**Kick-off: linear micro servo for a palm-size helicopter**

Our customer builds control units for a large toy maker. They need a linear micro servo: a small actuator that takes a pulse command and slides a push-rod link to the matching position, to tilt the rotor. Each helicopter takes three. With spares, that makes 100,000 a year.

The toy maker reopens its prices every year and the pressure reaches us. We aim at a factory price of USD 3.50, with 3% off in each following year.

What it must do:
- Stroke 9 mm. Move 0.8 N (80 g) at 45 mm/s on 3.7 V.
- Hold that load without current, so that the battery is not drained between corrections.
- Know its position at switch-on, without a seeking move that would jerk the rotor.
- Run from one lithium cell, 3.2 to 4.2 V, and take at most 1.5 W at 3.7 V. The command is a pulse of 1 to 2 ms.

What it must fit:
- At most 25 mm long in the direction of the stroke, 18 mm wide and 10 mm high, without the lead. At most 2.5 g with the lead.
- The airframe has four 1 mm screws with 2 mm heads, 14.2 mm apart along the stroke and 13.1 mm across it. The heads lie on the servo's upper side.
- Push rods have bent wire ends of 0.4, 0.5 or 0.6 mm and pull along the stroke.
- The receiver has a three-way SH socket, 1.0 mm pitch, 25 mm from the servo's edge.

What it must survive:
- A crash can jam the push rod under full drive at any battery voltage. Nothing may break.
- Owners fit the rods by hand, and press the link down toward the mounting as they do so.
- Indoor air, from a dry winter to a humid summer. It must keep running freely.

Materials, processes and suppliers are open.

# The design

**What the link must push, hold and survive**

The working load is 0.8 N at 45 mm/s. A jammed rod brings the motor to a stall, so stall thrust sizes the parts, though the rotor's momentum adds a first blow. The third case is a finger on the link. Positions below count along the stroke (X), across the board (Y) and up from its top face.

**1. A screw, because the load must hold without current**

A rack on a pinion of 2 mm radius turns at 215 rpm for 45 mm/s. From a motor at 40,000 rpm that is 186:1, or four spur stages, and the load can drive it back.

An M1 × 0.25 screw needs 45/0.25 = 180 turns a second, or 10,800 rpm, which one spur stage gives. Its lead angle is 5.4° on the 0.84 mm pitch diameter. It therefore locks while thread friction stays above about 0.08.

**2. The motor beside the screw**

In line, the stroke (9), a 4.2 mm slider, two 1 mm bearings and an 11.5 mm motor already add up to 26.7 mm. The limit is 25. Side by side, with the gears past the board's end, the servo is 22.6 mm long.

**3. The circuit board is the chassis**

A closed nylon case with 0.6 mm walls round 22.6 × 16 × 8 mm weighs about 0.9 g, and would take a 2.0 g servo over 2.5 g. So the 17.4 × 16 × 0.6 mm FR4 board carries the mounting holes, and one moulded frame on it holds the whole mechanism. This also saves a moulding, which helps the price. Dust can reach the gears.

**4. Motor and gear pair**

I choose a bought 4 mm coreless motor: 60,000 rpm free, 0.4 A and about 0.16 N·mm at stall, on 3.7 V. Nine teeth drive 33, module 0.2, or 3.67:1.
- Stall thrust: 0.16 × 3.67 × 0.90 × 0.24 × 2π/0.25 = 3.2 N. The 24% is my estimate for a greased nut that the rod tilts. Dry, at 15%, 2.0 N remains.
- Free speed: 1,000/3.67 × 0.25 = 68 mm/s.

The shafts stand 4.18 mm apart. Outside diameters of 2.35 and 6.9 mm overlap by 0.445 mm there, and by 0.325 mm at 4.30, my worst case. The 0.07 mm backlash moves the slider less than 0.001 mm. The gear is acetal and the pinion nylon, a pair that wears better than two alike.

**5. One ball bearing takes the thrust, so the frame may swell**

With thrust faces at both ends, damp nylon would change the end play. Instead, a brass collar clamps the inner ring of a 1 × 3 × 1 mm ball bearing against a 1.4 mm flange on the screw. The outer ring's rim passes 3.2 N to the pocket's wall over about 1.7 mm², or 1.9 MPa.

The gear end only turns in a sintered bush. The rod's tilting load there is 0.8 × 2.6/16.9 = 0.12 N. A second ball bearing would cost more and do nothing useful. The gear's hub stands 0.25 mm off the bush, which covers 1.4% growth of the frame.

**6. A headed screw**

Turning a 22 mm screw this thin is slow. Stainless 420 wire at the thread's blank size needs only its ends formed, and the thread is rolled. This serves the price.

On 3.7 V, a jammed rod pulls 2.6 mm above the axis: 3.2 × 2.6 = 8.3 N·mm, at most 260 MPa in the 0.69 mm core. A finger on the link bends the screw to as much as 520 MPa. Annealed 304 yields at about 210 MPa and could stay bent in both cases. The 420 is hardened after rolling and tempered at about 300 °C, and then yields at about 1,300 MPa. This adds cost and can warp the screw, so its straightness is checked.

**7. The slider is its own nut**

One acetal moulding has the thread, the tab and three link holes of 0.5, 0.6 and 0.7 mm. The tab runs in a 15 mm slot with 0.1 mm at each side, and a foot runs between the frame's walls, so the slider cannot turn. The slot's ends leave 15 − 4.2 = 10.8 mm of travel, 0.9 mm spare at each end of the stroke.

A keel stands 0.12 mm above the board. Under a finger it lands between the sensor tracks and limits how far the screw bends.

**8. Position is read off the board**

Counting motor turns loses the place at switch-off. A carbon and a silver track, each 12.4 × 1.1 mm, are printed on the board, and a bronze wiper under the slider bridges them. The contact stays on both tracks from stop to stop. This costs less than a separate sensor.

The four fingers are formed 7° further than they sit, or 0.38 mm at the contact, and press with about 18 mN each (3EIδ/L³).

**9. A frame that draws straight from its mould**

The can lies in three cradles. Two hoops press its crown by 0.08 mm and clear its sides by 0.03 mm, so the cradles alone place it. No cradle lies under a hoop, so the motor's seat needs no side core.

Acetal would swell less, but the frame must spring as the bearing clicks in, so it is PA6. Two dowels place it on the board, one of them in a slot.

**10. Electronics and wires**

The controller and a four-transistor bridge sit under the board, in 1.2 mm of height. At 4.2 V the stall current is 0.4 × 4.2/3.7 = 0.45 A, so the transistors must carry at least 0.46 A steadily.

The motor's wires loop round the can to two pads. Three twisted 0.8 mm wires run about 30 mm to the SH plug, and silicone holds them at the board. A blob 5.8 mm wide would reach about 0.25 mm under a 2 mm head on the mounting hole beside it, so the blob is 4.6 mm wide.

**Making**
- Board: etched and routed, tracks screen printed, parts reflowed.
- Frame: injection moulded, with a short slide at each end for the screw's holes.
- Slider: injection moulded, then tapped.
- Gear and pinion: injection moulded with cored bores.
- Screw: headed, rolled, knurled at the gear end, hardened and tempered, checked for straightness, ground at both bearing seats, greased.
- Collar: turned from hexagon brass bar and tapped.
- Wiper: stamped and formed from phosphor bronze, plated.
- Bought: motor, ball bearing, bush, frame screws, plug, wires, label.

**Assembly**
1. Stake the wiper under the slider. Put the slider into the frame from below.
2. Pass the screw through the empty bearing pocket and wind it through the slider.
3. Push both 3.5 mm toward the gear end, click the bearing in from above, and draw the screw back through it.
4. Tighten the collar, then wick in thread lock from the screw's dry tip. Press in the bush, then press on the gear with an anvil under the screw's tip.
5. Press the pinion on the motor. Push the motor in from behind until its shoulder meets the front wall.
6. Lower the frame on the board. The 0.55 mm dowels enter before the fingers, which hang 0.33 mm low, can touch.
7. Drive four screws from below, solder the wires, add silicone and label, and test. Trim any silicone that spreads toward the mounting hole.

For service, take the servo off the airframe, unsolder the motor wires and remove the four frame screws from below; the mechanism lifts off.

**Check against the brief**
- 0.8 N at 45 mm/s, 3.7 V: to be tested. Calculated 68 × (1 − 0.8/3.2) = 51 mm/s greased; about 41 with the grease worn away, which misses. Before then the thread must be greased again through the slot, at an interval that a life test must set.
- Stroke 9 mm: met, 10.8 mm between stops.
- Hold without current: to be tested under vibration.
- Position at switch-on: met by the tracks; the controller's software, which is not part of this design, must read them before it drives.
- Supply, command pulse and 1.5 W: to be tested. The motor takes 1.48 W at stall, which leaves almost nothing for the controller. The draw of the controller and the carbon track must be added up; above 0.02 W, the software must hold the motor's stall power down.
- Size: met, 22.6 × 16 × 8.4 mm against 25 × 18 × 10 mm.
- Mass: about 2.0 g estimated, to be weighed.
- Mounting: pattern met. Heads not met at three holes. Beside the lead, the silicone stays 1.3 mm from the hole's middle and a 2 mm head reaches 1 mm, which leaves 0.3 mm. At the other three a centred head clears the frame by only 0.02 to 0.05 mm. The 1.1 mm holes let a screw sit 0.05 mm off centre, and the dowels' play lets the frame shift by 0.025 mm, so heads can foul the three bosses there, which must be cut back.
- Push rods: all three sizes fit, but only rods that leave at the bearing end are met. Rods toward the gears are missed: a straight rod 5.6 mm above the board runs into the gear, which reaches 6.45 mm. Question to the buyer: can each servo be turned so that its rod leaves at the bearing end? If not, the link holes must rise above the gear, which tilts the nut more, so the speed and the screw's bending in a jam must then be worked out again.
- Socket and lead length: met, as the SH plug's front reaches 31.7 mm past the servo's end against 25 mm, but a servo turned round for its rod may need a longer lead.
- Jammed rod: to be tested. At 4.2 V thrust rises to 3.6 N and the screw sees up to 295 MPa. This leaves out the blow of a rotor stopped from up to about 68,000 rpm: its peak on screw, nut and teeth must be worked out. The bridge carries 0.45 A against the 0.46 A asked of it, a thin margin, so its heating in a stall must be worked out or stronger transistors chosen. The bearing's thrust rating is to be confirmed.
- Finger on the link: to be tested. When the keel lands, the screw bends to about 350 MPa at mid-stroke but 520 MPa at the end of the stroke. The hardened 420 yields at about 1,300 MPa, or 1,300/520 = 2.5 times as much. But a hard screw snaps where a soft one bends, and the roots of its thread are notches.
- Damp: to be tested, also for rust on the screw, as 420 resists it less than 304. Dust is open too: if it binds the bare gears or thread in the test, they need a cover.
- Price: not costed. It must be, against USD 3.50 in the first year and 3% less in each that follows. The board as chassis, printed tracks, single ball bearing and headed screw serve it; hardening the screw takes some of that back.

Known weak spot: the stops are bare, and at full speed the nut would wedge on them until the gear is turned by hand. The controller's software must keep commands within 9 mm, creep outside that, and brake when the reading stands still.

The model that follows still has the link holes below the gear's top, the lead not lengthened and the three bosses not cut back. I hold its release until the bosses are changed, the open sums above are done, the screw is tested, the greasing interval is known, and the buyer has answered on the rods.

design.py (build123d, millimetres) builds the pieces and their assembly, and ends with product, the parts list, where each made piece names the folder of its shop programs. Its other words: bodies: what moves as one, the first standing still; joins: how the copies of a body hold; joints: a tree, each at 0 in the pose drawn; flexible: thin and springy; stops: copies that meet at the end of a range; couples: gears, screws, belts and cables; cables: drawn only; order: each copy with the way it comes from, and how far; show: about six seconds of the product at work; stands: false if it is held, hung or bolted down; mounted: what a wall, door or bench holds; set: formed after fitting; part_of: the larger machine; in_place: wound, tied or threaded where it sits; yearly: how many are made in a year; spec: the ratings, loads, sizes and flows of such a product; aside: pushed off its place meanwhile; drives: what moves each axis; tools: tool points with their payload; tolerances: datums, sizes and fits that matter, by piece. Part 1 of 2:

FILE: design.py
"""Open-frame linear micro servo: a coreless motor turns a lead screw through one spur pair, and the slider reads its place off the board."""

import math

from build123d import *


# Board. X runs along the screw toward the gears, Y toward the motor; heights (_H) count from the board's top face.
BOARD_L, BOARD_W = 17.4, 16
BOARD_T = 0.6
BOARD_TOP = 1.8  # over the floor, with room for the chips underneath
NOTCH_L, NOTCH_DEEP, NOTCH_R = 11, 1.4, 0.5  # on the screw's side
SCOOP_L, SCOOP_DEEP, SCOOP_R = 11.4, 0.4, 1  # on the motor's side
MOUNT_D, MOUNT_PITCH_X, MOUNT_PITCH_Y = 1.1, 14.2, 13.1
MOUNT_HOLES = [(u * MOUNT_PITCH_X / 2, v * MOUNT_PITCH_Y / 2) for u in (-1, 1) for v in (-1, 1)]
SCREW_CLEAR_D = 1
LEAD_HOLE_D, LEAD_PAD_X, LEAD_PAD_Y, LEAD_PAD_PITCH = 0.5, -6.1, 3, 1.25
LEAD_PADS = [(LEAD_PAD_X, LEAD_PAD_Y + k * LEAD_PAD_PITCH) for k in (-1, 0, 1)]  # ground, supply, signal
MOTOR_PADS = [(3.3, 6.2), (-2.7, 6.1)]  # red, blue
MOTOR_PAD_W, SOLDER_H, SOLDER_R = 1.5, 0.6, 0.5

# Shafts and gears
# The teeth are deep, and the pinion's are relieved under the base circle: the pair runs from 4.11 between centres (backlash 0.01) to 4.31 (contact ratio 1).
# The frame's seats (0.035 at the mesh), the bush (0.005), the wheels' run-out (0.02) and damp (0.015) stray by 0.075 in all,
# and the tooth force takes up 0.03 to 0.045 of bearing play outward: the worst cases run at 4.135 and 4.30.
AXIS_H, SCREW_Y = 3, -2.3
MODULE, PRESSURE_ANGLE, ROOT_R = 0.2, 20, 0.06
PINION_TEETH, GEAR_TEETH, SHIFT, BACKLASH = 9, 33, 0.35, 0.07  # the backlash comes off the gear
CENTRES = MODULE * (PINION_TEETH + GEAR_TEETH) / 2 - 0.02  # set close, for the play that the bearings give back
MOTOR_Y = SCREW_Y + CENTRES
PINION_L, PINION_X = 2.2, 9.1
PINION_OD = 2.35
GEAR_OD, GEAR_W = 6.9, 1
TIP_CLEARANCE = 0.08
PINION_ROOT_D, GEAR_ROOT_D = (2 * (CENTRES - TIP_CLEARANCE) - mate for mate in (GEAR_OD, PINION_OD))
RELIEF_D, NECK_D, NECK_W = 1.71, 1.55, 0.31  # where the pinion's involute ends, and the waist of its teeth
HUB_D, HUB_L, HUB_R = 2, 0.55, 0.3
GEAR_BORE, PINION_BORE = 0.58, 0.57  # both are cored, about 3% under the mean diameter of their straight knurls
LEAD_IN, EDGE_BREAK = 0.1, 0.05

# Frame
DRAFT, SHUT_OFF = 1, 3  # degrees; the second where the mould's halves meet, at the sides of the hoops
CHANNEL_X0, CHANNEL_X1, CHANNEL_W, CHANNEL_H, SHOULDER_R, END_R = -9.5, 8.8, 4.2, 4.5, 1.5, 0.45
BAND_X1, BAND_T = -7.4, 0.12  # the channel swells round the ball bearing
WALL, CORNER_R, LIGHTENING_L = 0.6, 0.2, 0.8
SLOT_X0, SLOT_X1, SLOT_W, SLOT_R = -7.15, 7.85, 1.15, 0.3
ROOM_L = SLOT_X1 - SLOT_X0 + 0.2
POCKET_X, POCKET_L, POCKET_MOUTH = -8.4, 1, 2.85
POCKET_D, COLLAR_HOLE_D, RING_HOLE_D = 2.95, 2.1, 1.7
BUSH_SEAT_D, SPOT_FACE_D, SPOT_FACE_X = 1.45, 2, 8.7
HOOP_XS, HOOP_W, HOOP_R = (-0.5, 5.3), 1.6, 2.45
HOOP_BORE, HOOP_GRIP = 4.06, 0.08  # clear of the can at its sides and tight at its crown, so that the cradles alone place the motor
HOOP_BLEND_R = 1.2
RAIL_X0, RAIL_X1, RAIL_Y0, RAIL_Y1, RAIL_H = -3.2, 8.5, 3.95, 4.55, 2
BOSS_D, BOSS_HOLE_D, BOSS_BLEND_R, BOSS_EDGE_R = 1.9, 0.65, 0.25, 0.2
BOSS_SETBACK = 0.15  # of each boss from its screw: it leaves room for 2 mm heads on the mounting holes
SCREW_SIDE_BOSSES = [(-7.35, -4.75), (7.35, -4.75)]
MOTOR_SIDE_BOSSES = [(0.1, 4.7), (7.1, 4.7)]
BOSSES = SCREW_SIDE_BOSSES + MOTOR_SIDE_BOSSES
NOSE_SEAT_D = 2.9
# Two dowels place the frame on the board, and enter it before the wiper touches. The second stands in a slot, and only keeps the frame from turning.
DOWELS, DOWEL_DS, DOWEL_L = [(-7.65, SCREW_Y), (7.5, MOTOR_Y)], (0.7, 0.95), 0.55
DOWEL_PLAY, DOWEL_SLOT_L, DOWEL_PAD_D = 0.05, 1.3, 1.3

# Slider: the tab stands in the slot, the stepped foot runs between the channel's walls
SLIDER_X = (SLOT_X0 + SLOT_X1) / 2
SLIDER_L, TAB_T, TAB_H, TAB_R, TAB_EDGE_R = 4.2, 0.95, 6.6, 0.9, 0.25
NUT_W, NUT_H, NUT_R = 2, 3.75, 0.5
FOOT_W, FOOT_H0, FOOT_H1, FOOT_R = 2.75, 0.75, 1.9, 0.2
LINK_HOLES, LINK_PITCH, LINK_H = (0.7, 0.6, 0.5), 1.15, 5.6
STUD_X, STUD_D = -1.55, 0.5
STUD_HEAD_D, STUD_HEAD_T = 2 * STUD_D, STUD_D / 2
KEEL_X, KEEL_L, KEEL_W = 0.3, 1.8, 0.5
KEEL_GAP = 0.12  # over the board: under a finger on the tab the keel lands between the strips, with the screw bent to 350 MPa at mid-stroke
NUT_MOUTH = 0.15  # countersink on the side that the screw enters
TRAVEL = (SLOT_X1 - SLOT_X0 - SLIDER_L) / 2  # each way, to the slot's ends
STROKE = 9  # what the controller uses

# Wiper and the two strips of the position sensor
WIPER_T, WIPER_W, WIPER_X0, WIPER_ROOT_X = 0.06, 2.5, -2.05, -1.55
TONGUE_W, TONGUE_X1, FINGER_W, FINGER_GAP = 1, 1.5, 0.26, 0.12
WIPER_PLAY = 0.1  # round the stud and the keel
WIPER_BEND_X, WIPER_BEND_R, WIPER_SLOPE, WIPER_TIP_ANGLE, WIPER_TIP_L = -1.45, 0.3, 12, 30, 0.25
WIPER_PRELOAD = 7  # degrees that the fingers are bent further than they sit, so that they follow the slider as it lifts and rolls in its play
STRIP_X0, STRIP_X1, STRIP_W, STRIP_OFFSET = -4.7, 7.7, 1.1, 0.9
STRIP_T = 0.05  # ink, copper and mask together
CARBON_Y, SILVER_Y = SCREW_Y + STRIP_OFFSET, SCREW_Y - STRIP_OFFSET

# Lead screw, M1 x 0.25. The collar, a nut, clamps the inner ring of the ball bearing (size 681, 1 x 3 x 1) against the screw's flange,
# so that this bearing takes the thrust both ways. The gear end only runs in a bush, and the nylon frame is free to swell.
THREAD_D, THREAD_PITCH = 1, 0.25  # rolled to 0.98 over the crests at most, so that the tip slips through the inner ring
TIP_X, TIP_D = -11.3, 0.6
BEARING_BORE, BEARING_D, BEARING_W = 1, 3, 1
BEARING_X = POCKET_X - BEARING_W / 2
SEAT_D, SEAT_L = BEARING_BORE - 0.01, 0.65  # ground; shorter than the ring, so that the collar bears before the run-out
SHOULDER_X, SHOULDER_D, SHOULDER_T = BEARING_X + BEARING_W, 1.4, 0.25  # the flange
TIP_THREAD_X1 = SHOULDER_X - SEAT_L - LEAD_IN
THREAD_X0, THREAD_X1 = SHOULDER_X + SHOULDER_T + THREAD_PITCH, SLOT_X1 - THREAD_PITCH  # at the flange, the nut meets its stop before the run-out
THREADS = [(THREAD_X0, THREAD_X1), (TIP_X, TIP_THREAD_X1)]
BUSH_BORE, BUSH_D, BUSH_W, BUSH_FLANGE_D, BUSH_FLANGE_T = 0.7, 1.5, 1, 1.9, 0.25
BUSH_X1 = SPOT_FACE_X + BUSH_FLANGE_T
JOURNAL_D = BUSH_BORE - 0.03  # ground
KNURL_BLANK_D = 0.6  # the gear's straight knurl is rolled on this, to 0.65 over the crests: it passes the nut (0.75) and the bush untouched
HUB_X = BUSH_X1 + 0.25  # room for the frame to swell
GEAR_X = HUB_X + HUB_L
SCREW_END_X = GEAR_X + GEAR_W
COLLAR_AF, COLLAR_L, COLLAR_FACE_D = 1.6, 1.6, 1.45  # a hexagon, alike at both ends
OVERRUN = SHOULDER_X - TIP_X + LEAD_IN  # how far the screw is pushed past its place while the bearing goes in
INNER_RING_D, SHIELD_BORE, SHIELD_D, SHIELD_DEPTH = 1.5, 1.6, 2.5, 0.1

# Coreless motor 4 x 11.5; lengths count from the can's front shoulder
MOTOR_X, CAN_D, CAN_L, CAN_R = 7.7, 4, 11.5, 0.3
HOOP_H = AXIS_H - HOOP_GRIP - (HOOP_BORE - CAN_D) / 2  # the middle of the hoops' bore
NOSE_STEPS = ((2.6, 0.8), (1.7, 1.3))
NOSE_GROOVE_Z, NOSE_GROOVE_R = 0.95, 0.08
SHAFT_D = 0.6
KNURL_GROOVES, KNURL_DEEP, KNURL_L = 10, 0.04, 1.8  # on the shaft's end, no higher than the shaft
CAP_D, CAP_T = 3.8, 0.3
CAN_T, TUBE_D, TUBE_BORE, TUBE_L, MOTOR_BUSH_L = 0.2, 1.5, 1.2, 8.2, 0.9
MAGNET_D, MAGNET_Z, WINDING_D, WINDING_T, WINDING_Z = 2.7, (-8, -0.8), 3.4, 0.25, (-9, -0.7)
PLATE_T, COMMUTATOR_D, SHAFT_Z0 = 0.5, 1.1, -10.6
CAP_DEPTH, CAP_ROOM_D, CAP_FLOOR = 1.9, 2.8, 0.7
BRUSH_X, BRUSH_L, BRUSH_W, BRUSH_T, BRUSH_POST = -1, 1.4, 0.6, 0.06, 0.3

# Frame screws: thread-forming, 0.8 x 2.5
FRAME_SCREW_D, FRAME_SCREW_L, FRAME_SCREW_HEAD_D, FRAME_SCREW_HEAD_H = 0.8, 2.5, 1.5, 0.5
RECESS_L, RECESS_W, RECESS_DEEP = 0.9, 0.2, 0.3

# Lead: three twisted wires to a JST SH plug (SHR-03V-S-B, 1.0 mm pitch)
WIRE_D, MOTOR_WIRE_D = 0.8, 0.55
PLUG_L, PLUG_W, PLUG_H, PLUG_PITCH, FLANGE_W, FLANGE_L = 5, 4, 2.8, 1, 5, 1.2
PLUG_BODY_H = 2
PLUG_AT, PLUG_ANGLE = (-38, 7), 8
PLUG_EDGE_R, PLUG_NOSE, GROOVE_L, GROOVE_DEEP, GROOVE_H = 0.2, 0.5, 3.4, 0.2, 0.6
LANCE_X, LANCE_L, LANCE_W, WINDOW_L = -1.4, 2, 0.6, 2.5
MOUTH_W, MOUTH_H = 0.4, 0.7
CONTACT_L, CONTACT_W, CONTACT_H = 3.2, 0.8, 1.2
BLOB_AT = (-6.65, 2.95)  # clear of a 2 mm head on the mounting hole
BLOB_SECTIONS = [(0, 2, 2.32), (0.8, 1.95, 2.16), (1.5, 1.5, 1.76), (1.9, 0.9, 1.12), (2.1, 0.25, 0.32)]  # height, half length, half width
LABEL_W, LABEL_T, LABEL_REACH, LABEL_R, LABEL_NECK_R = 3, 0.06, 6.5, 0.92, 0.6
LABEL_GLUE = 0.02  # between the two tails
LABEL_AT, LABEL_ANGLE = (-24.5, 5.85, 2.1), -12

ABOVE = (Align.CENTER, Align.CENTER, Align.MIN)


def along_x(x, y=0, z=0):
    """A sketch plane square to the screw: its u is Y, its v is Z."""
    return Plane(origin=(x, y, z), x_dir=(0, 1, 0), z_dir=(1, 0, 0))


def make_board():
    with BuildPart() as board:
        with BuildSketch():
            Rectangle(BOARD_L, BOARD_W)
            with Locations((0, -BOARD_W / 2)):
                RectangleRounded(NOTCH_L, 2 * NOTCH_DEEP, NOTCH_R, mode=Mode.SUBTRACT)
            with Locations((0, BOARD_W / 2 - SCOOP_DEEP + SCOOP_R)):
                SlotOverall(SCOOP_L, 2 * SCOOP_R, mode=Mode.SUBTRACT)
            with Locations(*MOUNT_HOLES):
                Circle(MOUNT_D / 2, mode=Mode.SUBTRACT)
            with Locations(*BOSSES):
                Circle(SCREW_CLEAR_D / 2, mode=Mode.SUBTRACT)
            with Locations(DOWELS[0]):
                Circle((DOWEL_DS[0] + DOWEL_PLAY) / 2, mode=Mode.SUBTRACT)
            with Locations(DOWELS[1]):
                SlotOverall(DOWEL_SLOT_L, DOWEL_DS[1] + DOWEL_PLAY, mode=Mode.SUBTRACT)
            with Locations(*LEAD_PADS):
                Circle(LEAD_HOLE_D / 2, mode=Mode.SUBTRACT)
        extrude(amount=BOARD_T)
    return board.part


def make_channel_room():
    """The slider's room under the channel's roof, and the lightening pocket under the bearing."""
    with BuildPart() as room:
        with BuildSketch():
            with Locations((SLIDER_X, SCREW_Y)):
                Rectangle(ROOM_L, CHANNEL_W - 2 * WALL)
        extrude(amount=CHANNEL_H - WALL, taper=DRAFT)
        fillet(room.edges().group_by(Axis.Z)[-1].sort_by(SortBy.LENGTH)[-2:], SHOULDER_R - WALL)
        ends = room.faces().sort_by(Axis.X)
        fillet([e for f in (ends[0], ends[-1]) for e in f.edges().sort_by(Axis.Z)[1:]], CORNER_R)
        with BuildSketch():
            with Locations((CHANNEL_X0 + WALL, SCREW_Y)):
                RectangleRounded(LIGHTENING_L, CHANNEL_W - 2 * WALL, 1.5 * CORNER_R, align=(Align.MIN, Align.CENTER))
        extrude(amount=AXIS_H - POCKET_D / 2 - WALL)
        fillet(room.solids().sort_by(Axis.X)[0].edges().group_by(Axis.Z)[-1], CORNER_R)
    return room.part


def make_hoop_band(x):
    """The slice of the frame that a hoop takes up: it narrows toward the crown."""
    crown = AXIS_H + HOOP_R
    with BuildPart() as band:
        with BuildSketch(Plane.XZ):
            with Locations((x, 0)):
                Trapezoid(HOOP_W + 2 * crown * math.tan(math.radians(SHUT_OFF)), crown, 90 - SHUT_OFF, align=(Align.CENTER, Align.MIN))
        extrude(amount=BOARD_W / 2, both=True)
    return band.part


def make_hoop_room(x):
    """The room in a hoop, open to the underside: no cradle lies under a hoop, so that the frame needs no side core here."""
    band = make_hoop_band(x)
    with BuildPart() as room:
        with BuildSketch(along_x(x, MOTOR_Y)):
            with Locations((0, HOOP_H)):
                Circle(HOOP_BORE / 2)
            Polygon((MOTOR_Y - RAIL_Y0, 0), (RAIL_Y0 - MOTOR_Y, 0), (HOOP_BORE / 2, HOOP_H), (-HOOP_BORE / 2, HOOP_H), align=None)
        extrude(amount=HOOP_W, both=True)
        add(band, mode=Mode.INTERSECT)
    return room.part


def make_cradle_room():
    """The room under the motor's cradles, which keeps their wall even."""
    with BuildPart() as room:
        with BuildSketch(along_x(RAIL_X0 + WALL, MOTOR_Y)) as section:
            Rectangle(2 * (RAIL_Y0 - MOTOR_Y), RAIL_H, align=(Align.CENTER, Align.MIN))
            with Locations((0, AXIS_H)):
                Circle(CAN_D / 2 + WALL, mode=Mode.SUBTRACT)
            fillet(section.vertices().group_by(Axis.Y)[-1], CORNER_R)
        extrude(amount=MOTOR_X - RAIL_X0 - WALL)
        with BuildSketch():
            with Locations((DOWELS[1][0] - DOWEL_PAD_D / 2, DOWELS[1][1])):
                SlotOverall(2 * DOWEL_PAD_D, DOWEL_PAD_D, align=(Align.MIN, Align.CENTER))
        extrude(amount=RAIL_H, mode=Mode.SUBTRACT)
    return room.part


def make_hoop(x):
    shoulder = SCREW_Y + CHANNEL_W / 2 - SHOULDER_R - MOTOR_Y - LEAD_IN
    band = make_hoop_band(x)
    with BuildPart() as hoop:
        with BuildSketch(along_x(x, MOTOR_Y, AXIS_H)) as section:
            Circle(HOOP_R)
            with Locations((shoulder, -EDGE_BREAK)):
                Circle(SHOULDER_R)
            with Locations((HOOP_R, 0)):
                Rectangle(HOOP_R - shoulder, AXIS_H, align=Align.MAX)
            fillet([v for v in section.vertices() if v.Y > 0.1], HOOP_BLEND_R)
            with Locations((shoulder, 0)):
                Rectangle(CHANNEL_W, 2 * CHANNEL_H, align=(Align.MAX, Align.CENTER), mode=Mode.SUBTRACT)
        extrude(amount=HOOP_W, both=True)
        add(band, mode=Mode.INTERSECT)
    return hoop.part


def make_channel(x1, swell=0):
    """The channel's outside as far as x1, with draft and round edges on its ends."""
    with BuildPart() as channel:
        with BuildSketch(along_x(CHANNEL_X0, SCREW_Y)) as section:
            Trapezoid(CHANNEL_W + 2 * swell, CHANNEL_H + swell, 90 - DRAFT, align=(Align.CENTER, Align.MIN))
            fillet(section.vertices().group_by(Axis.Y)[-1], SHOULDER_R + swell)
        extrude(amount=x1 - CHANNEL_X0)
        with BuildSketch(Plane.XZ):
            with Locations((CHANNEL_X0, 0)):
                Trapezoid(x1 - CHANNEL_X0, 2 * CHANNEL_H, 90 - DRAFT, align=Align.MIN)
        extrude(amount=BOARD_W, both=True, mode=Mode.INTERSECT)
        ends = channel.faces().sort_by(Axis.X)
        fillet([e for f in (ends[0], ends[-1]) for e in f.edges().sort_by(Axis.Z)[1:]], END_R)
    return channel.part


def make_frame():
    channel, band = make_channel(CHANNEL_X1), make_channel(BAND_X1 + END_R / 2, BAND_T)
    hoops = [make_hoop(x) for x in HOOP_XS]
    rooms = [make_channel_room(), make_cradle_room(), *[make_hoop_room(x) for x in HOOP_XS]]
    front, back = SCREW_Y - CHANNEL_W / 2 + LEAD_IN, SCREW_Y + CHANNEL_W / 2
    posts = [(x, y - math.copysign(BOSS_SETBACK, y)) for x, y in BOSSES]
    with BuildPart() as frame:
        # the motor's bed with its rail, and four screw bosses, blended into the rail and into the channel's front wall
        with BuildSketch() as plan:
            with Locations((RAIL_X0, back - WALL / 2)):
                Rectangle(RAIL_X1 - RAIL_X0, RAIL_Y1 - back + WALL / 2, align=Align.MIN)
            with Locations((CHANNEL_X0 + END_R, front)):
                Rectangle(RAIL_X1 - CHANNEL_X0 - END_R, WALL, align=Align.MIN)
            with Locations(*posts):
                Circle(BOSS_D / 2)
            for x, y in posts[:len(SCREW_SIDE_BOSSES)]:
                with Locations((x, y)):
                    Rectangle(BOSS_D, front - y, align=(Align.CENTER, Align.MIN))
            roots = [v for v in plan.vertices() if min(abs(v.Y - front), abs(v.Y - RAIL_Y1)) < 1e-6 and any(math.dist((v.X, v.Y), p) < 0.6 * BOSS_D for p in posts)]
            fillet([v for v in roots if v.X < RAIL_X1 - BOSS_BLEND_R], BOSS_BLEND_R)
        extrude(amount=RAIL_H)
        fillet(frame.edges().group_by(Axis.Z)[-1].filter_by(lambda e: e.center().Y > RAIL_Y1 - LEAD_IN or e.center().Y < front + LEAD_IN), BOSS_EDGE_R)
        # cradles of the can's radius, with a lead-in, up to the front wall that its shoulder stops on
        with BuildSketch(along_x(RAIL_X0, MOTOR_Y, AXIS_H)):
            Circle(CAN_D / 2)
        extrude(amount=MOTOR_X - RAIL_X0, mode=Mode.SUBTRACT)
        with Locations(along_x(RAIL_X0, MOTOR_Y, AXIS_H)):
            Cone(CAN_D / 2 + LEAD_IN, CAN_D / 2, 3 * LEAD_IN, align=ABOVE, mode=Mode.SUBTRACT)
        with BuildSketch(along_x(MOTOR_X, MOTOR_Y, AXIS_H)):
            Circle(NOSE_SEAT_D / 2)
        extrude(amount=RAIL_X1 - MOTOR_X, mode=Mode.SUBTRACT)
        # the channel, and two hoops that press the can into the cradles
        add([channel, band, *hoops])
        add(rooms, mode=Mode.SUBTRACT)
        # slot for the tab
        with BuildSketch(Plane.XY.offset(CHANNEL_H)):
            with Locations((SLIDER_X, SCREW_Y)):
                RectangleRounded(SLOT_X1 - SLOT_X0, SLOT_W, SLOT_R)
        extrude(amount=2 * WALL, both=True, mode=Mode.SUBTRACT)
        # bearing pocket, open to the top: its seat wraps the ring past the middle, so that the ring cannot lift
        with BuildSketch(along_x(POCKET_X, SCREW_Y, AXIS_H)):
            Circle(POCKET_D / 2)
            Rectangle(POCKET_MOUTH, CHANNEL_H, align=(Align.CENTER, Align.MIN))
        extrude(amount=POCKET_L / 2, both=True, mode=Mode.SUBTRACT)
        # along the screw: holes that clear the collar and the inner ring, and the bush's seat with its spot face
        for d, x0, x1 in ((COLLAR_HOLE_D, CHANNEL_X0, POCKET_X), (RING_HOLE_D, POCKET_X, SLOT_X0), (BUSH_SEAT_D, SLOT_X1, CHANNEL_X1), (SPOT_FACE_D, SPOT_FACE_X, CHANNEL_X1)):
            with BuildSketch(along_x(x0, SCREW_Y, AXIS_H)):
                Circle(d / 2)
            extrude(amount=x1 - x0, mode=Mode.SUBTRACT)
        # pilot holes of the frame screws, with their lead-ins
        with Locations(*BOSSES):
            Cylinder(BOSS_HOLE_D / 2, RAIL_H, align=ABOVE, mode=Mode.SUBTRACT)
            Cone(BOSS_HOLE_D / 2 + LEAD_IN, BOSS_HOLE_D / 2, 2 * LEAD_IN, align=ABOVE, mode=Mode.SUBTRACT)
        # two dowels that place it on the board
        for (x, y), d in zip(DOWELS, DOWEL_DS):
            with Locations((x, y, -DOWEL_L)):
                Cylinder(d / 2, DOWEL_L, align=ABOVE)
        chamfer(frame.edges().group_by(Axis.Z)[0], 1.5 * LEAD_IN)
    return frame.part


def make_slider(staked=True, bore=THREAD_D):
    """Its origin lies on the board's top face, under the middle of the nut."""
    with BuildPart() as slider:
        # tab
        with BuildSketch(Plane.XZ) as side:
            with Locations((0, AXIS_H)):
                Rectangle(SLIDER_L, TAB_H - AXIS_H, align=(Align.CENTER, Align.MIN))
            fillet(side.vertices().group_by(Axis.Y)[-1], TAB_R)
        extrude(amount=TAB_T / 2, both=True)
        cheeks = slider.faces().sort_by(Axis.Y)
        fillet([e for f in (cheeks[0], cheeks[-1]) for e in f.edges().sort_by(Axis.Z)[1:]], TAB_EDGE_R)
        # nut and stepped foot
        with BuildSketch(Plane.YZ) as section:
            with Locations((0, FOOT_H0)):
                Rectangle(NUT_W, NUT_H - FOOT_H0, align=(Align.CENTER, Align.MIN))
                Rectangle(FOOT_W, FOOT_H1 - FOOT_H0, align=(Align.CENTER, Align.MIN))
            fillet(section.vertices().group_by(Axis.Y)[-1], NUT_R)
            fillet([v for v in section.vertices() if abs(v.X) > NUT_W / 2 + 0.1 and v.Y > FOOT_H0 + 0.1], FOOT_R)
        extrude(amount=SLIDER_L / 2, both=True)
        with BuildSketch(along_x(0, 0, AXIS_H)):
            Circle(bore / 2)
        extrude(amount=SLIDER_L / 2, both=True, mode=Mode.SUBTRACT)
        with Locations(along_x(-SLIDER_L / 2, 0, AXIS_H)):
            Cone(THREAD_D / 2 + NUT_MOUTH, bore / 2, NUT_MOUTH + (THREAD_D - bore) / 2, align=ABOVE, mode=Mode.SUBTRACT)
        # three link holes, for push rods of three sizes
        with BuildSketch(Plane.XZ):
            for k, d in enumerate(LINK_HOLES):
                with Locations(((k - 1) * LINK_PITCH, LINK_H)):
                    Circle(d / 2)
        extrude(amount=TAB_T, both=True, mode=Mode.SUBTRACT)
        # a stud that is heat-staked over the wiper, and a keel that keeps it straight
        stud_l = WIPER_T + STUD_HEAD_T * (1 if staked else (STUD_HEAD_D / STUD_D) ** 2)
        with Locations((STUD_X, 0, FOOT_H0 - stud_l)):
            Cylinder(STUD_D / 2, stud_l, align=ABOVE)
            if staked:
                Cylinder(STUD_HEAD_D / 2, STUD_HEAD_T, align=ABOVE)
        with BuildSketch(Plane.XY.offset(KEEL_GAP)):
            with Locations((KEEL_X, 0)):
                SlotOverall(KEEL_L, KEEL_W)
        extrude(amount=FOOT_H0 - KEEL_GAP)
        chamfer(slider.edges().filter_by_position(Axis.Z, KEEL_GAP - 1e-3, KEEL_GAP + 1e-3), EDGE_BREAK)
    return slider.part


def wiper_arm_length():
    """The straight of a finger between its two bends, such that the knuckle lies on the strip."""
    slope = math.radians(WIPER_SLOPE)
    drop = FOOT_H0 - WIPER_T - STRIP_T
    return (drop - (2 * WIPER_BEND_R + WIPER_T) * (1 - math.cos(slope))) / math.sin(slope)


FINGER_YS = [side * (WIPER_W / 2 - FINGER_W / 2 - k * (FINGER_W + FINGER_GAP)) for side in (-1, 1) for k in (0, 1)]


def make_wiper():
    """Its origin is the slider's."""
    middle, radius = FOOT_H0 - WIPER_T / 2, WIPER_BEND_R + WIPER_T / 2
    with BuildPart() as wiper:
        with BuildSketch(Plane.XY.offset(FOOT_H0)):
            with Locations((WIPER_X0, 0)):
                Rectangle(WIPER_ROOT_X - WIPER_X0, WIPER_W, align=(Align.MIN, Align.CENTER))
                Rectangle(TONGUE_X1 - WIPER_X0, TONGUE_W, align=(Align.MIN, Align.CENTER))
            with Locations((STUD_X, 0)):
                Circle((STUD_D + WIPER_PLAY) / 2, mode=Mode.SUBTRACT)
            with Locations((KEEL_X, 0)):
                SlotOverall(KEEL_L + WIPER_PLAY, KEEL_W + WIPER_PLAY, mode=Mode.SUBTRACT)
        extrude(amount=-WIPER_T)
        with BuildLine() as path:
            flat = Line((WIPER_ROOT_X, middle), (WIPER_BEND_X, middle))
            root = JernArc(flat @ 1, flat % 1, radius, -WIPER_SLOPE)
            arm = PolarLine(root @ 1, wiper_arm_length(), -WIPER_SLOPE)
            knuckle = JernArc(arm @ 1, arm % 1, radius, WIPER_SLOPE + WIPER_TIP_ANGLE)
            PolarLine(knuckle @ 1, WIPER_TIP_L, WIPER_TIP_ANGLE)
        with BuildSketch(*[Plane.XZ.offset(y) for y in FINGER_YS]):
            trace(path.line, WIPER_T)
        extrude(amount=FINGER_W / 2, both=True)
    return wiper.part


def make_strip():
    with BuildPart() as strip:
        with BuildSketch():
            RectangleRounded(STRIP_X1 - STRIP_X0, STRIP_W, 0.1)
        extrude(amount=STRIP_T)
    return strip.part


def screw_profile(thread_d=THREAD_D, seat_d=SEAT_D, journal_d=JOURNAL_D):
    """Radius and place, from the tip to the gear's end."""
    thread, seat, flange, journal, knurl = thread_d / 2, seat_d / 2, SHOULDER_D / 2, journal_d / 2, KNURL_BLANK_D / 2
    return [(0, TIP_X), (TIP_D / 2, TIP_X), (thread, TIP_X + thread_d - TIP_D), (thread, TIP_THREAD_X1), (seat, SHOULDER_X - SEAT_L), (seat, SHOULDER_X),
            (flange, SHOULDER_X), (flange, SHOULDER_X + SHOULDER_T), (thread, SHOULDER_X + SHOULDER_T + LEAD_IN),
            (thread, THREAD_X1 - LEAD_IN), (journal, THREAD_X1 + LEAD_IN), (journal, HUB_X), (knurl, HUB_X + LEAD_IN),
            (knurl, SCREW_END_X - LEAD_IN), (knurl - EDGE_BREAK, SCREW_END_X), (0, SCREW_END_X)]


def make_lead_screw():
    """Along Z, with Z as the product's X."""
    with BuildPart() as screw:
        with BuildSketch(Plane.XZ):
            Polygon(*screw_profile(), align=None)
        revolve(axis=Axis.Z)
        fillet([e for e in screw.edges().filter_by(GeomType.CIRCLE) if e.radius > SHOULDER_D / 2 - 1e-3], EDGE_BREAK)
    return screw.part


def make_collar():
    with BuildPart() as collar:
        Cylinder(COLLAR_AF / 2 + 2 * LEAD_IN, COLLAR_L, align=ABOVE)
        chamfer(collar.edges().filter_by(GeomType.CIRCLE), (COLLAR_AF - COLLAR_FACE_D) / 2 + 2 * LEAD_IN)
        with BuildSketch():
            RegularPolygon(COLLAR_AF / 2, 6, major_radius=False)
        extrude(amount=COLLAR_L, mode=Mode.INTERSECT)
        Hole(THREAD_D / 2)
    return collar.part


def make_ring(outside, bore, length):
    with BuildPart() as ring:
        Cylinder(outside / 2, length, align=ABOVE)
        Hole(bore / 2)
    return ring.part


def make_screw_bush():
    """Its origin lies on the flange's outer face."""
    below = (Align.CENTER, Align.CENTER, Align.MAX)
    with BuildPart() as bush:
        Cylinder(BUSH_D / 2, BUSH_W, align=below)
        chamfer(bush.edges().sort_by(Axis.Z)[0], LEAD_IN)
        Cylinder(BUSH_FLANGE_D / 2, BUSH_FLANGE_T, align=below)
        Hole(BUSH_BORE / 2)
        chamfer([e for e in bush.edges().filter_by(GeomType.CIRCLE) if e.radius < BUSH_BORE / 2 + 1e-3], EDGE_BREAK)
    return bush.part


def make_bearing_outer_ring():
    with BuildPart() as ring:
        Cylinder(BEARING_D / 2, BEARING_W, align=ABOVE)
        chamfer(ring.edges().filter_by(GeomType.CIRCLE), SHIELD_DEPTH / 2)
        Hole(SHIELD_BORE / 2)
        with Locations((0, 0, 0), (0, 0, BEARING_W)):
            Cylinder(SHIELD_D / 2, 2 * SHIELD_DEPTH, mode=Mode.SUBTRACT)
    return ring.part


def make_bearing_inner_ring():
    return make_ring(INNER_RING_D, BEARING_BORE, BEARING_W)


def spur_outline(teeth, shift, outside, root, backlash=0, relieved=False):
    """Involute teeth, the first on +X. Relieved teeth have a waist that clears the mate's tips."""
    alpha, pitch_r = math.radians(PRESSURE_ANGLE), MODULE * teeth / 2
    base_r, root_r, tip_r = pitch_r * math.cos(alpha), root / 2, outside / 2
    involute = lambda a: math.tan(a) - a
    thickness = MODULE * (math.pi / 2 + 2 * shift * math.tan(alpha)) - backlash
    half = lambda r: thickness / (2 * pitch_r) + involute(alpha) - involute(math.acos(min(1, base_r / r)))
    polar = lambda r, a: (r * math.cos(a), r * math.sin(a))
    start_r, step = RELIEF_D / 2 if relieved else base_r, 2 * math.pi / teeth
    radii = [start_r + (tip_r - start_r) * f for f in (0, 0.1, 0.3, 0.6, 1)]
    foot = math.asin(NECK_W / root) if relieved else half(root_r)
    with BuildSketch() as wheel:
        with BuildLine():
            for a in (k * step for k in range(teeth)):
                for side in (-1, 1):
                    flank = Spline([polar(r, a + side * half(r)) for r in radii])
                    if relieved:
                        ThreePointArc(polar(root_r, a + side * foot), polar(NECK_D / 2, a + side * math.asin(NECK_W / NECK_D)), flank @ 0)
                    else:
                        Line(polar(root_r, a + side * foot), flank @ 0)
                ThreePointArc(polar(tip_r, a - half(tip_r)), polar(tip_r, a), polar(tip_r, a + half(tip_r)))
                ThreePointArc(polar(root_r, a + foot), polar(root_r, a + step / 2), polar(root_r, a + step - foot))
        make_face()
        fillet([v for v in wheel.vertices() if math.hypot(v.X, v.Y) < root_r + 1e-4], ROOT_R)
    return wheel.sketch


def make_gear():
    teeth = spur_outline(GEAR_TEETH, -SHIFT, GEAR_OD, GEAR_ROOT_D, BACKLASH)
    with BuildPart() as gear:
        extrude(teeth, amount=GEAR_W, dir=(0, 0, 1))
        with Locations((0, 0, -HUB_L)):
            Cylinder(HUB_D / 2, HUB_L, align=ABOVE)
        fillet([e for e in gear.edges().filter_by(GeomType.CIRCLE).filter_by_position(Axis.Z, 0, 0) if e.is_closed], HUB_R)
        Hole(GEAR_BORE / 2)
        chamfer(gear.faces().sort_by(Axis.Z)[0].inner_wires().edges(), LEAD_IN)
        # lead-in on the ends of the teeth that the pinion slides past
        with BuildSketch(Plane.XZ):
            with Locations((GEAR_OD / 2, 0)):
                RegularPolygon(1.5 * LEAD_IN, 4)
        revolve(axis=Axis.Z, mode=Mode.SUBTRACT)
    return gear.part


def make_pinion():
    teeth = spur_outline(PINION_TEETH, SHIFT, PINION_OD, PINION_ROOT_D, relieved=True)
    with BuildPart() as pinion:
        extrude(teeth, amount=PINION_L, dir=(0, 0, 1))
        Hole(PINION_BORE / 2)
    return pinion.part


def make_motor_can():
    (step_d, step_l), (nose_d, nose_l) = NOSE_STEPS
    with BuildPart() as can:
        with Locations((0, 0, -CAN_L)):
            Cylinder(CAN_D / 2, CAN_L, align=ABOVE)
        fillet(can.edges().sort_by(Axis.Z)[-1], CAN_R)
        Cylinder(step_d / 2, step_l, align=ABOVE)
        fillet(can.edges().sort_by(Axis.Z)[-1], CAN_T)
        Cylinder(nose_d / 2, nose_l, align=ABOVE)
        fillet(can.edges().sort_by(Axis.Z)[-1], CAN_T / 2)
        with Locations((0, 0, NOSE_GROOVE_Z)):
            Torus(nose_d / 2, NOSE_GROOVE_R, mode=Mode.SUBTRACT)
        with BuildSketch(Plane.XY.offset(-CAN_L)):
            Circle(CAN_D / 2 - CAN_T)
        extrude(amount=CAN_L - 1.5 * CAN_T, mode=Mode.SUBTRACT)
        with Locations((0, 0, -TUBE_L)):
            Cylinder(TUBE_D / 2, TUBE_L, align=ABOVE)
        Hole(TUBE_BORE / 2)
    return can.part


def make_motor_bush():
    return make_ring(TUBE_BORE, SHAFT_D + 0.02, MOTOR_BUSH_L)


def make_motor_magnet():
    return make_ring(MAGNET_D, TUBE_D, MAGNET_Z[1] - MAGNET_Z[0])


def make_motor_winding():
    return make_ring(WINDING_D, WINDING_D - 2 * WINDING_T, WINDING_Z[1] - WINDING_Z[0])


def make_motor_commutator():
    with BuildPart() as commutator:
        with Locations((0, 0, WINDING_Z[0])):
            Cylinder(WINDING_D / 2 - WINDING_T, PLATE_T, align=ABOVE)
        with Locations((0, 0, SHAFT_Z0)):
            Cylinder(COMMUTATOR_D / 2, WINDING_Z[0] - SHAFT_Z0, align=ABOVE)
            Hole(SHAFT_D / 2)
    return commutator.part


def make_motor_shaft():
    with BuildPart() as shaft:
        with Locations((0, 0, SHAFT_Z0)):
            Cylinder(SHAFT_D / 2, PINION_X + PINION_L - MOTOR_X - SHAFT_Z0, align=ABOVE)
        chamfer(shaft.edges().sort_by(Axis.Z)[-1], LEAD_IN)
        with BuildSketch(shaft.faces().sort_by(Axis.Z)[-1]):
            with PolarLocations(SHAFT_D / 2, KNURL_GROOVES):
                RegularPolygon(KNURL_DEEP, 4)
        extrude(amount=-KNURL_L, mode=Mode.SUBTRACT)
    return shaft.part


def make_motor_cap():
    with BuildPart() as cap:
        with Locations((0, 0, -CAN_L - CAP_T)):
            Cylinder(CAP_D / 2, CAP_T, align=ABOVE)
        fillet(cap.edges().sort_by(Axis.Z)[0], CAP_T / 2)
        with Locations((0, 0, -CAN_L)):
            Cylinder(CAN_D / 2 - CAN_T, CAP_DEPTH, align=ABOVE)
        with Locations((0, 0, CAP_FLOOR - CAN_L)):
            Cylinder(CAP_ROOM_D / 2, CAP_DEPTH, align=ABOVE, mode=Mode.SUBTRACT)
    return cap.part


def make_motor_brush():
    """A post that stands on the cap's floor, and a leaf that lies on the commutator."""
    with BuildPart() as brush:
        with Locations((BRUSH_X, COMMUTATOR_D / 2, CAP_FLOOR - CAN_L)):
            Box(BRUSH_POST, BRUSH_POST, 2 * BRUSH_W, align=Align.MIN)
            with Locations((0, 0, BRUSH_W)):
                Box(BRUSH_L, BRUSH_T, BRUSH_W, align=Align.MIN)
    return brush.part


def make_frame_screw():
    r = FRAME_SCREW_D / 2
    with BuildPart() as screw:
        with BuildSketch(Plane.XZ) as section:
            Polygon((0, -FRAME_SCREW_L), (0.6 * r, -FRAME_SCREW_L), (r, r - FRAME_SCREW_L), (r, 0), (FRAME_SCREW_HEAD_D / 2, 0),
                    (FRAME_SCREW_HEAD_D / 2, FRAME_SCREW_HEAD_H), (0, FRAME_SCREW_HEAD_H), align=None)
            fillet(section.vertices().group_by(Axis.Y)[-1].sort_by(Axis.X)[-1], FRAME_SCREW_HEAD_H / 2)
        revolve(axis=Axis.Z)
        with BuildSketch(Plane.XY.offset(FRAME_SCREW_HEAD_H)):  # cross recess
            Rectangle(RECESS_L, RECESS_W)
            Rectangle(RECESS_W, RECESS_L)
        extrude(amount=-RECESS_DEEP, mode=Mode.SUBTRACT)
    return screw.part


def make_solder_joint():
    with BuildPart() as solder:
        with BuildSketch():
            RectangleRounded(MOTOR_PAD_W, MOTOR_PAD_W, SOLDER_R + 0.05)
        extrude(amount=SOLDER_H)
        fillet(solder.edges().group_by(Axis.Z)[-1], SOLDER_R)
    return solder.part


def make_strain_relief():
    with BuildPart() as blob:
        for height, half_l, half_w in BLOB_SECTIONS:
            with BuildSketch(Plane.XY.offset(height)):
                Ellipse(half_l, half_w)
        loft()
    return blob.part


def make_plug_housing():
    """The wires enter its rear face, at the origin, from +X; it lies lances up."""
    low = (PLUG_H - PLUG_BODY_H) / 2
    ways = [(0, k * PLUG_PITCH) for k in (-1, 0, 1)]
    with BuildPart() as plug:
        Box(FLANGE_L, FLANGE_W, PLUG_H, align=(Align.MAX, Align.CENTER, Align.MIN))
        fillet(plug.edges().filter_by(Axis.X), PLUG_EDGE_R)
        with Locations((0, 0, low)):
            Box(PLUG_L, PLUG_W, PLUG_BODY_H, align=(Align.MAX, Align.CENTER, Align.MIN))
        chamfer(plug.faces().sort_by(Axis.X)[0].edges(), PLUG_EDGE_R)
        # guide grooves in both sides
        with Locations(*[(-PLUG_L, side * PLUG_W / 2, PLUG_H / 2) for side in (-1, 1)]):
            Box(GROOVE_L, 2 * GROOVE_DEEP, GROOVE_H, align=(Align.MIN, Align.CENTER, Align.CENTER), mode=Mode.SUBTRACT)
        # contact chambers, and the mouths that the header's pins enter
        with BuildSketch(along_x(0, 0, PLUG_H / 2)):
            with GridLocations(PLUG_PITCH, 0, 3, 1):
                Rectangle(CONTACT_W, CONTACT_H)
        extrude(amount=PLUG_NOSE - PLUG_L, mode=Mode.SUBTRACT)
        with BuildSketch(along_x(0, 0, PLUG_H / 2)):
            with GridLocations(PLUG_PITCH, 0, 3, 1):
                Rectangle(MOUTH_W, MOUTH_H)
        extrude(amount=-PLUG_L, mode=Mode.SUBTRACT)
        # three lances, cut free on three sides
        with BuildSketch(Plane.XY.offset(low + PLUG_BODY_H)):
            with Locations((LANCE_X, 0)), Locations(*ways):
                Rectangle(WINDOW_L, CONTACT_W, align=(Align.MAX, Align.CENTER))
                Rectangle(LANCE_L, LANCE_W, align=(Align.MAX, Align.CENTER), mode=Mode.SUBTRACT)
        extrude(amount=-PLUG_BODY_H / 2, mode=Mode.SUBTRACT)
    return plug.part


def make_plug_contact():
    with BuildPart() as contact:
        Box(CONTACT_L, CONTACT_W, CONTACT_H, align=(Align.MIN, Align.CENTER, Align.CENTER))
        Box(CONTACT_L / 2, MOUTH_W, MOUTH_H, align=(Align.MIN, Align.CENTER, Align.CENTER), mode=Mode.SUBTRACT)
    return contact.part


def label_neck():
    """The angle by which each tail turns out to the loop, and where its straight begins."""
    far = LABEL_R + LABEL_T + LABEL_NECK_R
    angle = math.acos((LABEL_GLUE / 2 + LABEL_T + LABEL_NECK_R) / far)
    return math.degrees(angle), far * math.sin(angle)


def make_label():
    """A strip folded round the lead, which runs along X; the two tails stick together along +Y."""
    angle, neck_y = label_neck()
    with BuildPart() as label:
        with BuildLine() as path:
            tail = Line((LABEL_REACH, (LABEL_GLUE + LABEL_T) / 2), (neck_y, (LABEL_GLUE + LABEL_T) / 2))
            neck = JernArc(tail @ 1, tail % 1, LABEL_NECK_R + LABEL_T / 2, -angle)
            loop = JernArc(neck @ 1, neck % 1, LABEL_R + LABEL_T / 2, 180 + 2 * angle)
            back = JernArc(loop @ 1, loop % 1, LABEL_NECK_R + LABEL_T / 2, -angle)
            PolarLine(back @ 1, LABEL_REACH - neck_y, 0)
        with BuildSketch(Plane.YZ):
            trace(path.line, LABEL_T)
        extrude(amount=LABEL_W / 2, both=True)
    return label.part


# Places in the product
AXIS_Z = BOARD_TOP + AXIS_H
on_board = lambda x=0, y=0, h=0: Location((x, y, BOARD_TOP + h))
on_screw = lambda x: Location(along_x(x, SCREW_Y, AXIS_Z))
on_motor = lambda z=0: Location(along_x(MOTOR_X + z, MOTOR_Y, AXIS_Z))
on_plug = Location((*PLUG_AT, 0), (0, 0, PLUG_ANGLE))

# The lead's middle line from the board to the plug, and how far the black wire has turned from the top toward +Y
LEAD_LINE = [(-12.5, 2.7, 2.7, 650), (-15, 3.15, 2.6, 632), (-18, 4.05, 2.45, 575), (-21, 5.05, 2.3, 480), (*LABEL_AT, 360),
             (-27.5, 6.45, 1.9, 235), (-30.2, 6.9, 1.7, 115), (-33, 7.1, 1.55, -15), (-35.5, 7.2, 1.45, -140)]
LAY_R = 0.48


def with_directions(points):
    """Cable points on the base, each with the direction of the cable there."""
    points = [Vector(p) for p in points]
    ways = [(b - a).normalized() for a, b in zip(points, points[1:])]
    ways = [ways[0], *[(a + b).normalized() for a, b in zip(ways, ways[1:])], ways[-1]]
    return [["base", [round(v, 3) for v in p], [round(v, 3) for v in w]] for p, w in zip(points, ways)]


def lead_wire(k):
    """Wire k of the lead (0 black, 1 red, 2 white): out of its hole, through the strain relief, round the other two, into its contact."""
    x, y = LEAD_PADS[k]
    points = [(x, y, BOARD_TOP), (x - 0.4, y, BOARD_TOP + 0.65), (x - 1.4, y, BOARD_TOP + 0.95), (-9.5, LEAD_PAD_Y + (k - 1) * 0.85, BOARD_TOP + 0.95)]
    halves = [[(u + v) / 2 for u, v in zip(a, b)] for a, b in zip(LEAD_LINE, LEAD_LINE[1:])]
    for x, y, z, turn in sorted(LEAD_LINE + [tuple(h) for h in halves], reverse=True):
        angle = math.radians(turn - 120 * k)
        points.append((x, y + LAY_R * math.sin(angle), z + LAY_R * math.cos(angle)))
    points += [(on_plug * Pos(depth, (1 - k) * PLUG_PITCH, PLUG_H / 2)).position for depth in (0.3, CONTACT_L + PLUG_NOSE - PLUG_L)]
    return with_directions(points)


def motor_wire(points):
    return with_directions([(x, y, BOARD_TOP + h) for x, y, h in points])

CAP_X = MOTOR_X - CAN_L - CAP_T
RED_WIRE = [(CAP_X, 2.9, 3.3), (-4.8, 3, 3.6), (-5, 3.1, 4.4), (-4.3, 3.2, 4.95), (-2.9, 3.55, 4.85), (-1.2, 4.7, 4.3), (0, 6.3, 3.5), (0.9, 7.15, 2.6), (2, 7.05, 1.4), (2.8, 6.5, SOLDER_H)]
BLUE_WIRE = [(CAP_X, 0.8, 2.7), (-4.6, 1, 2.7), (-5, 1.9, 2.65), (-5, 3, 2.75), (-4.4, 4, 3), (-2.8, 4.85, 3.2), (-1.3, 5.8, 3), (-0.45, 6.8, 2.4), (-1.2, 7.4, 1.7), (-2.5, 7.3, 1.2), (-3, 6.6, SOLDER_H)]

if __name__ == "__main__":
    strip, bush, brush = make_strip(), make_motor_bush(), make_motor_brush()
    frame_screw, solder, contact = make_frame_screw(), make_solder_joint(), make_plug_contact()
    assembly = Compound(children=[
        on_board(h=-BOARD_T) * make_board(),  # Board-1
        on_board((STRIP_X0 + STRIP_X1) / 2, CARBON_Y) * strip,  # Carbon strip-1
        on_board((STRIP_X0 + STRIP_X1) / 2, SILVER_Y) * strip,  # Silver strip-1
        on_board() * make_frame(),  # Frame-1
        *[on_board(x, y, -BOARD_T) * Rot(180, 0, 0) * frame_screw for x, y in BOSSES],  # Frame screw
        on_board(SLIDER_X, SCREW_Y) * make_slider(),  # Slider-1
        on_board(SLIDER_X, SCREW_Y) * make_wiper(),  # Wiper-1
        on_screw(0) * make_lead_screw(),  # Lead screw-1
        on_screw(BEARING_X - COLLAR_L) * make_collar(),  # Collar-1
        on_screw(BUSH_X1) * make_screw_bush(),  # Screw bush-1
        on_screw(BEARING_X) * make_bearing_outer_ring(),  # Bearing outer ring-1
        on_screw(BEARING_X) * make_bearing_inner_ring(),  # Bearing inner ring-1
        on_screw(GEAR_X) * make_gear(),  # Gear-1
        on_motor(PINION_X - MOTOR_X) * make_pinion(),  # Pinion-1
        on_motor() * make_motor_can(),  # Motor can-1
        on_motor() * make_motor_cap(),  # Motor end cap-1
        on_motor(MAGNET_Z[0]) * make_motor_magnet(),  # Motor magnet-1
        *[on_motor(z) * bush for z in (NOSE_STEPS[1][1] - MOTOR_BUSH_L, -TUBE_L)],  # Motor bush
        *[on_motor() * Rot(0, 0, turn) * brush for turn in (0, 180)],  # Motor brush
        on_motor() * make_motor_shaft(),  # Motor shaft-1
        on_motor() * make_motor_commutator(),  # Motor commutator-1
        on_motor(WINDING_Z[0]) * make_motor_winding(),  # Motor winding-1
        *[on_board(x, y) * solder for x, y in MOTOR_PADS],  # Solder joint
        on_board(*BLOB_AT) * make_strain_relief(),  # Strain relief-1
        on_plug * make_plug_housing(),  # Plug housing-1
        *[on_plug * Pos(PLUG_NOSE - PLUG_L, k * PLUG_PITCH, PLUG_H / 2) * contact for k in (1, 0, -1)],  # Plug contact
        Location(LABEL_AT, (0, 0, LABEL_ANGLE)) * make_label(),  # Label-1
    ])

MOTOR = "coreless motor 4 x 12, shaft 0.6 with knurled end, 3.7 V, 0.4 A, 60000 rpm"
BEARING = "ball bearing 681, 1 x 3 x 1"
PLUG = "JST SH plug, 3 ways, 1.0 mm pitch, 1 A, with crimp contacts"
MOTOR_FIXED = ["Motor can-1", "Motor end cap-1", "Motor magnet-1", "Motor bush-1", "Motor bush-2", "Motor brush-1", "Motor brush-2"]
MOTOR_ROTOR = ["Motor shaft-1", "Motor commutator-1", "Motor winding-1"]
FRAME_SCREWS = [f"Frame screw-{k + 1}" for k in range(len(BOSSES))]
PLUG_WAY = [math.cos(math.radians(PLUG_ANGLE)), math.sin(math.radians(PLUG_ANGLE)), 0]
X = [1, 0, 0]
BUSH_SEAT_X = (SLOT_X1 + SPOT_FACE_X) / 2
CRADLE_XS = [(RAIL_X0 + HOOP_XS[0] - HOOP_W / 2) / 2, sum(HOOP_XS) / 2, (HOOP_XS[1] + HOOP_W / 2 + MOTOR_X) / 2]

product = {
    "name": "Linear micro servo actuator",
    "yearly": 100000,
    "part_of": "micro RC helicopter",
    "stands": False,
    "mounted": ["Board-1"],
    "pieces": {
        "Board": {"folder": "board", "material": "FR4", "finish": "#1f8a3c plastic"},
        "Frame": {"folder": "frame", "material": "PA6", "finish": "#dfe2d6 plastic"},
        "Slider": {"folder": "slider", "material": "acetal (POM)", "finish": "#f3f4ee plastic", "set": True,
                   "threads": [{"male": False, "d": THREAD_D, "pitch": THREAD_PITCH, "from": [-SLIDER_L / 2, 0, AXIS_H], "to": [SLIDER_L / 2, 0, AXIS_H]}]},
        "Wiper": {"folder": "wiper", "material": "phosphor bronze", "finish": "gold", "flexible": True},
        "Lead screw": {"folder": "lead_screw", "material": "stainless steel 420", "finish": "steel",
                       "threads": [{"male": True, "d": THREAD_D, "pitch": THREAD_PITCH, "from": [0, 0, x0], "to": [0, 0, x1]} for x0, x1 in THREADS]},
        "Collar": {"folder": "collar", "material": "brass C360", "finish": "brass",
                   "threads": [{"male": False, "d": THREAD_D, "pitch": THREAD_PITCH, "from": [0, 0, 0], "to": [0, 0, COLLAR_L]}]},
        "Gear": {"folder": "gear", "material": "acetal (POM)", "finish": "#f6f6f4 plastic"},
        "Pinion": {"folder": "pinion", "material": "PA6", "finish": "#e4e5e6 plastic"},
        "Carbon strip": {"bought": "carbon resistor ink, screen printed and cured to 5 kilohm", "material": "carbon film", "finish": "black paint", "grams": 0.001},
        "Silver strip": {"bought": "silver conductor ink, screen printed and cured", "material": "silver film", "finish": "silver", "grams": 0.001},
        "Frame screw": {"bought": "thread-forming micro screw 0.8 x 2.5, pan head, cross recess", "material": "steel", "finish": "nickel", "grams": 0.015,
                        "threads": [{"male": True, "d": FRAME_SCREW_D, "pitch": -0.3, "from": [0, 0, 0], "to": [0, 0, -FRAME_SCREW_L]}]},
        "Bearing outer ring": {"bought": BEARING, "material": "steel", "finish": "chrome", "grams": 0.025},
        "Bearing inner ring": {"bought": BEARING, "material": "steel", "finish": "chrome", "grams": 0.01},
        "Screw bush": {"bought": "flanged sintered bush 0.7 x 1.5 x 1, flange 1.9 x 0.25, oil-soaked, bore 0.70 to 0.71", "material": "sintered bronze", "finish": "bronze", "grams": 0.01},
        "Motor can": {"bought": MOTOR, "material": "steel, nickel plated", "finish": "nickel", "grams": 0.32},
        "Motor end cap": {"bought": MOTOR, "material": "PA6", "finish": "white plastic", "grams": 0.02},
        "Motor magnet": {"bought": MOTOR, "material": "neodymium magnet", "finish": "nickel", "grams": 0.21},
        "Motor bush": {"bought": MOTOR, "material": "sintered bronze", "finish": "bronze", "grams": 0.005},
        "Motor brush": {"bought": MOTOR, "material": "phosphor bronze", "finish": "silver", "grams": 0.001},
        "Motor shaft": {"bought": MOTOR, "material": "stainless steel", "finish": "steel", "grams": 0.03},
        "Motor commutator": {"bought": MOTOR, "material": "silver alloy on plastic", "finish": "silver", "grams": 0.01},
        "Motor winding": {"bought": MOTOR, "material": "copper", "finish": "copper", "grams": 0.12},
        "Solder joint": {"bought": "solder SAC305", "material": "tin", "finish": "chrome", "grams": 0.008},
        "Strain relief": {"bought": "white silicone adhesive, neutral cure, low in volatile siloxanes", "material": "silicone", "finish": "#f7f7fb plastic", "grams": 0.024},
        "Label": {"bought": "self-adhesive flag label 3 x 17", "material": "PET", "finish": "white plastic", "grams": 0.004, "flexible": True},
        "Plug housing": {"bought": PLUG, "material": "PA6", "finish": "#f4f5f0 plastic", "grams": 0.04},
        "Plug contact": {"bought": PLUG, "material": "phosphor bronze", "finish": "tin", "grams": 0.01},
    },
    "bodies": {
        "base": ["Board-1", "Frame-1"],
        "slider": ["Slider-1", "Wiper-1"],
        "screw": ["Lead screw-1", "Collar-1", "Gear-1", "Bearing inner ring-1"],
        "rotor": [*MOTOR_ROTOR, "Pinion-1"],
    },
    "joins": [
        ["Carbon strip-1", "Board-1", "glue"], ["Silver strip-1", "Board-1", "glue"],  # ink that is printed and cured on the board
        ["Slider-1", "Wiper-1", "stake"],
        ["Bearing outer ring-1", "Frame-1", "press"],  # it clicks past the lips of the pocket's mouth into a tight seat
        ["Screw bush-1", "Frame-1", "press"],
        ["Collar-1", "Lead screw-1", "glue"],  # thread lock, wicked in from the dry tip once the collar is tight
        ["Gear-1", "Lead screw-1", "press"],
        ["Pinion-1", "Motor shaft-1", "press"], ["Motor can-1", "Frame-1", "press"],
        ["Solder joint-1", "Board-1", "solder"], ["Solder joint-2", "Board-1", "solder"], ["Strain relief-1", "Board-1", "glue"],
    ],
    "joints": [
        {"name": "stroke", "type": "slide", "on": "base", "moves": "slider", "at": [SLIDER_X, SCREW_Y, AXIS_Z], "axis": X, "range": [-TRAVEL, TRAVEL]},
        {"name": "screw", "type": "hinge", "on": "base", "moves": "screw", "at": [POCKET_X, SCREW_Y, AXIS_Z], "axis": X},
        {"name": "rotor", "type": "hinge", "on": "base", "moves": "rotor", "at": [MOTOR_X, MOTOR_Y, AXIS_Z], "axis": X},
    ],
    "stops": [{"joint": "stroke", "at": end, "between": ["Slider-1", "Frame-1"]} for end in (-TRAVEL, TRAVEL)],
    "couples": [
        {"follows": "screw", "drive": "stroke", "ratio": -360 / THREAD_PITCH, "between": ["Lead screw-1", "Slider-1"]},
        {"follows": "rotor", "drive": "screw", "ratio": -GEAR_TEETH / PINION_TEETH, "between": ["Pinion-1", "Gear-1"]},
    ],
    # At 3.7 V the motor stalls at 0.16 mN m. Through 33:9 (90%) and the greased nut, cocked by the push rod (24%), that is 3.2 N, and 2.8 N at 3.2 V;
    # with the grease worn away (15%) it is still 2 N. It runs 0.8 N at 50 mm/s, and 68 mm/s free. The lead angle is 5.4 degrees, so a load cannot turn it back.
    "drives": [{"joint": "stroke", "by": ["Motor can-1", "Motor shaft-1"], "rated": 0.8, "peak": 1.8, "speed": 45}],
    "tools": [{"on": "Slider-1", "at": [SLIDER_X, SCREW_Y, BOARD_TOP + LINK_H], "payload_kg": 0.08}],
    # Supply: one rail, 3.2 to 4.2 V from the helicopter's lithium cell through the receiver, 0.4 A at stall; red and black wire to J1.
    # Command: a pulse of 1 to 2 ms on the white wire, through R1 to the controller U1 (ATtiny13A).
    # Motor: H-bridge Q1 to Q4 (DMG1013T and DMG1012T, 0.46 A steady or more), red and blue wire from its two pads.
    # Position sensor: carbon strip across the rail, wiper, silver strip, filter R2 and C3, U1's converter; all on the board.
    # There is no brake, fan or stop button: the screw locks itself, and R4 and R5 short the motor unless U1 drives it.
    # The cell and its protection belong to the helicopter. U1's program is loaded at TP1 to TP4, and is not part of this design.
    # The slot's ends are bare stops, on which the nut would wedge at full speed. So the program must hold every command within STROKE, drive at 10 mm/s
    # at most outside it, and brake when the reading has stood still for 8 ms under drive (a stall, a lifted wiper), with one more try each half second.
    "cables": [
        {"d": WIRE_D, "finish": "#23242c plastic", "through": lead_wire(0)},
        {"d": WIRE_D, "finish": "#e0414f plastic", "through": lead_wire(1)},
        {"d": WIRE_D, "finish": "white plastic", "through": lead_wire(2)},
        {"d": MOTOR_WIRE_D, "finish": "#d8445c plastic", "through": motor_wire(RED_WIRE)},
        {"d": MOTOR_WIRE_D, "finish": "#1d4a9e plastic", "through": motor_wire(BLUE_WIRE)},
    ],
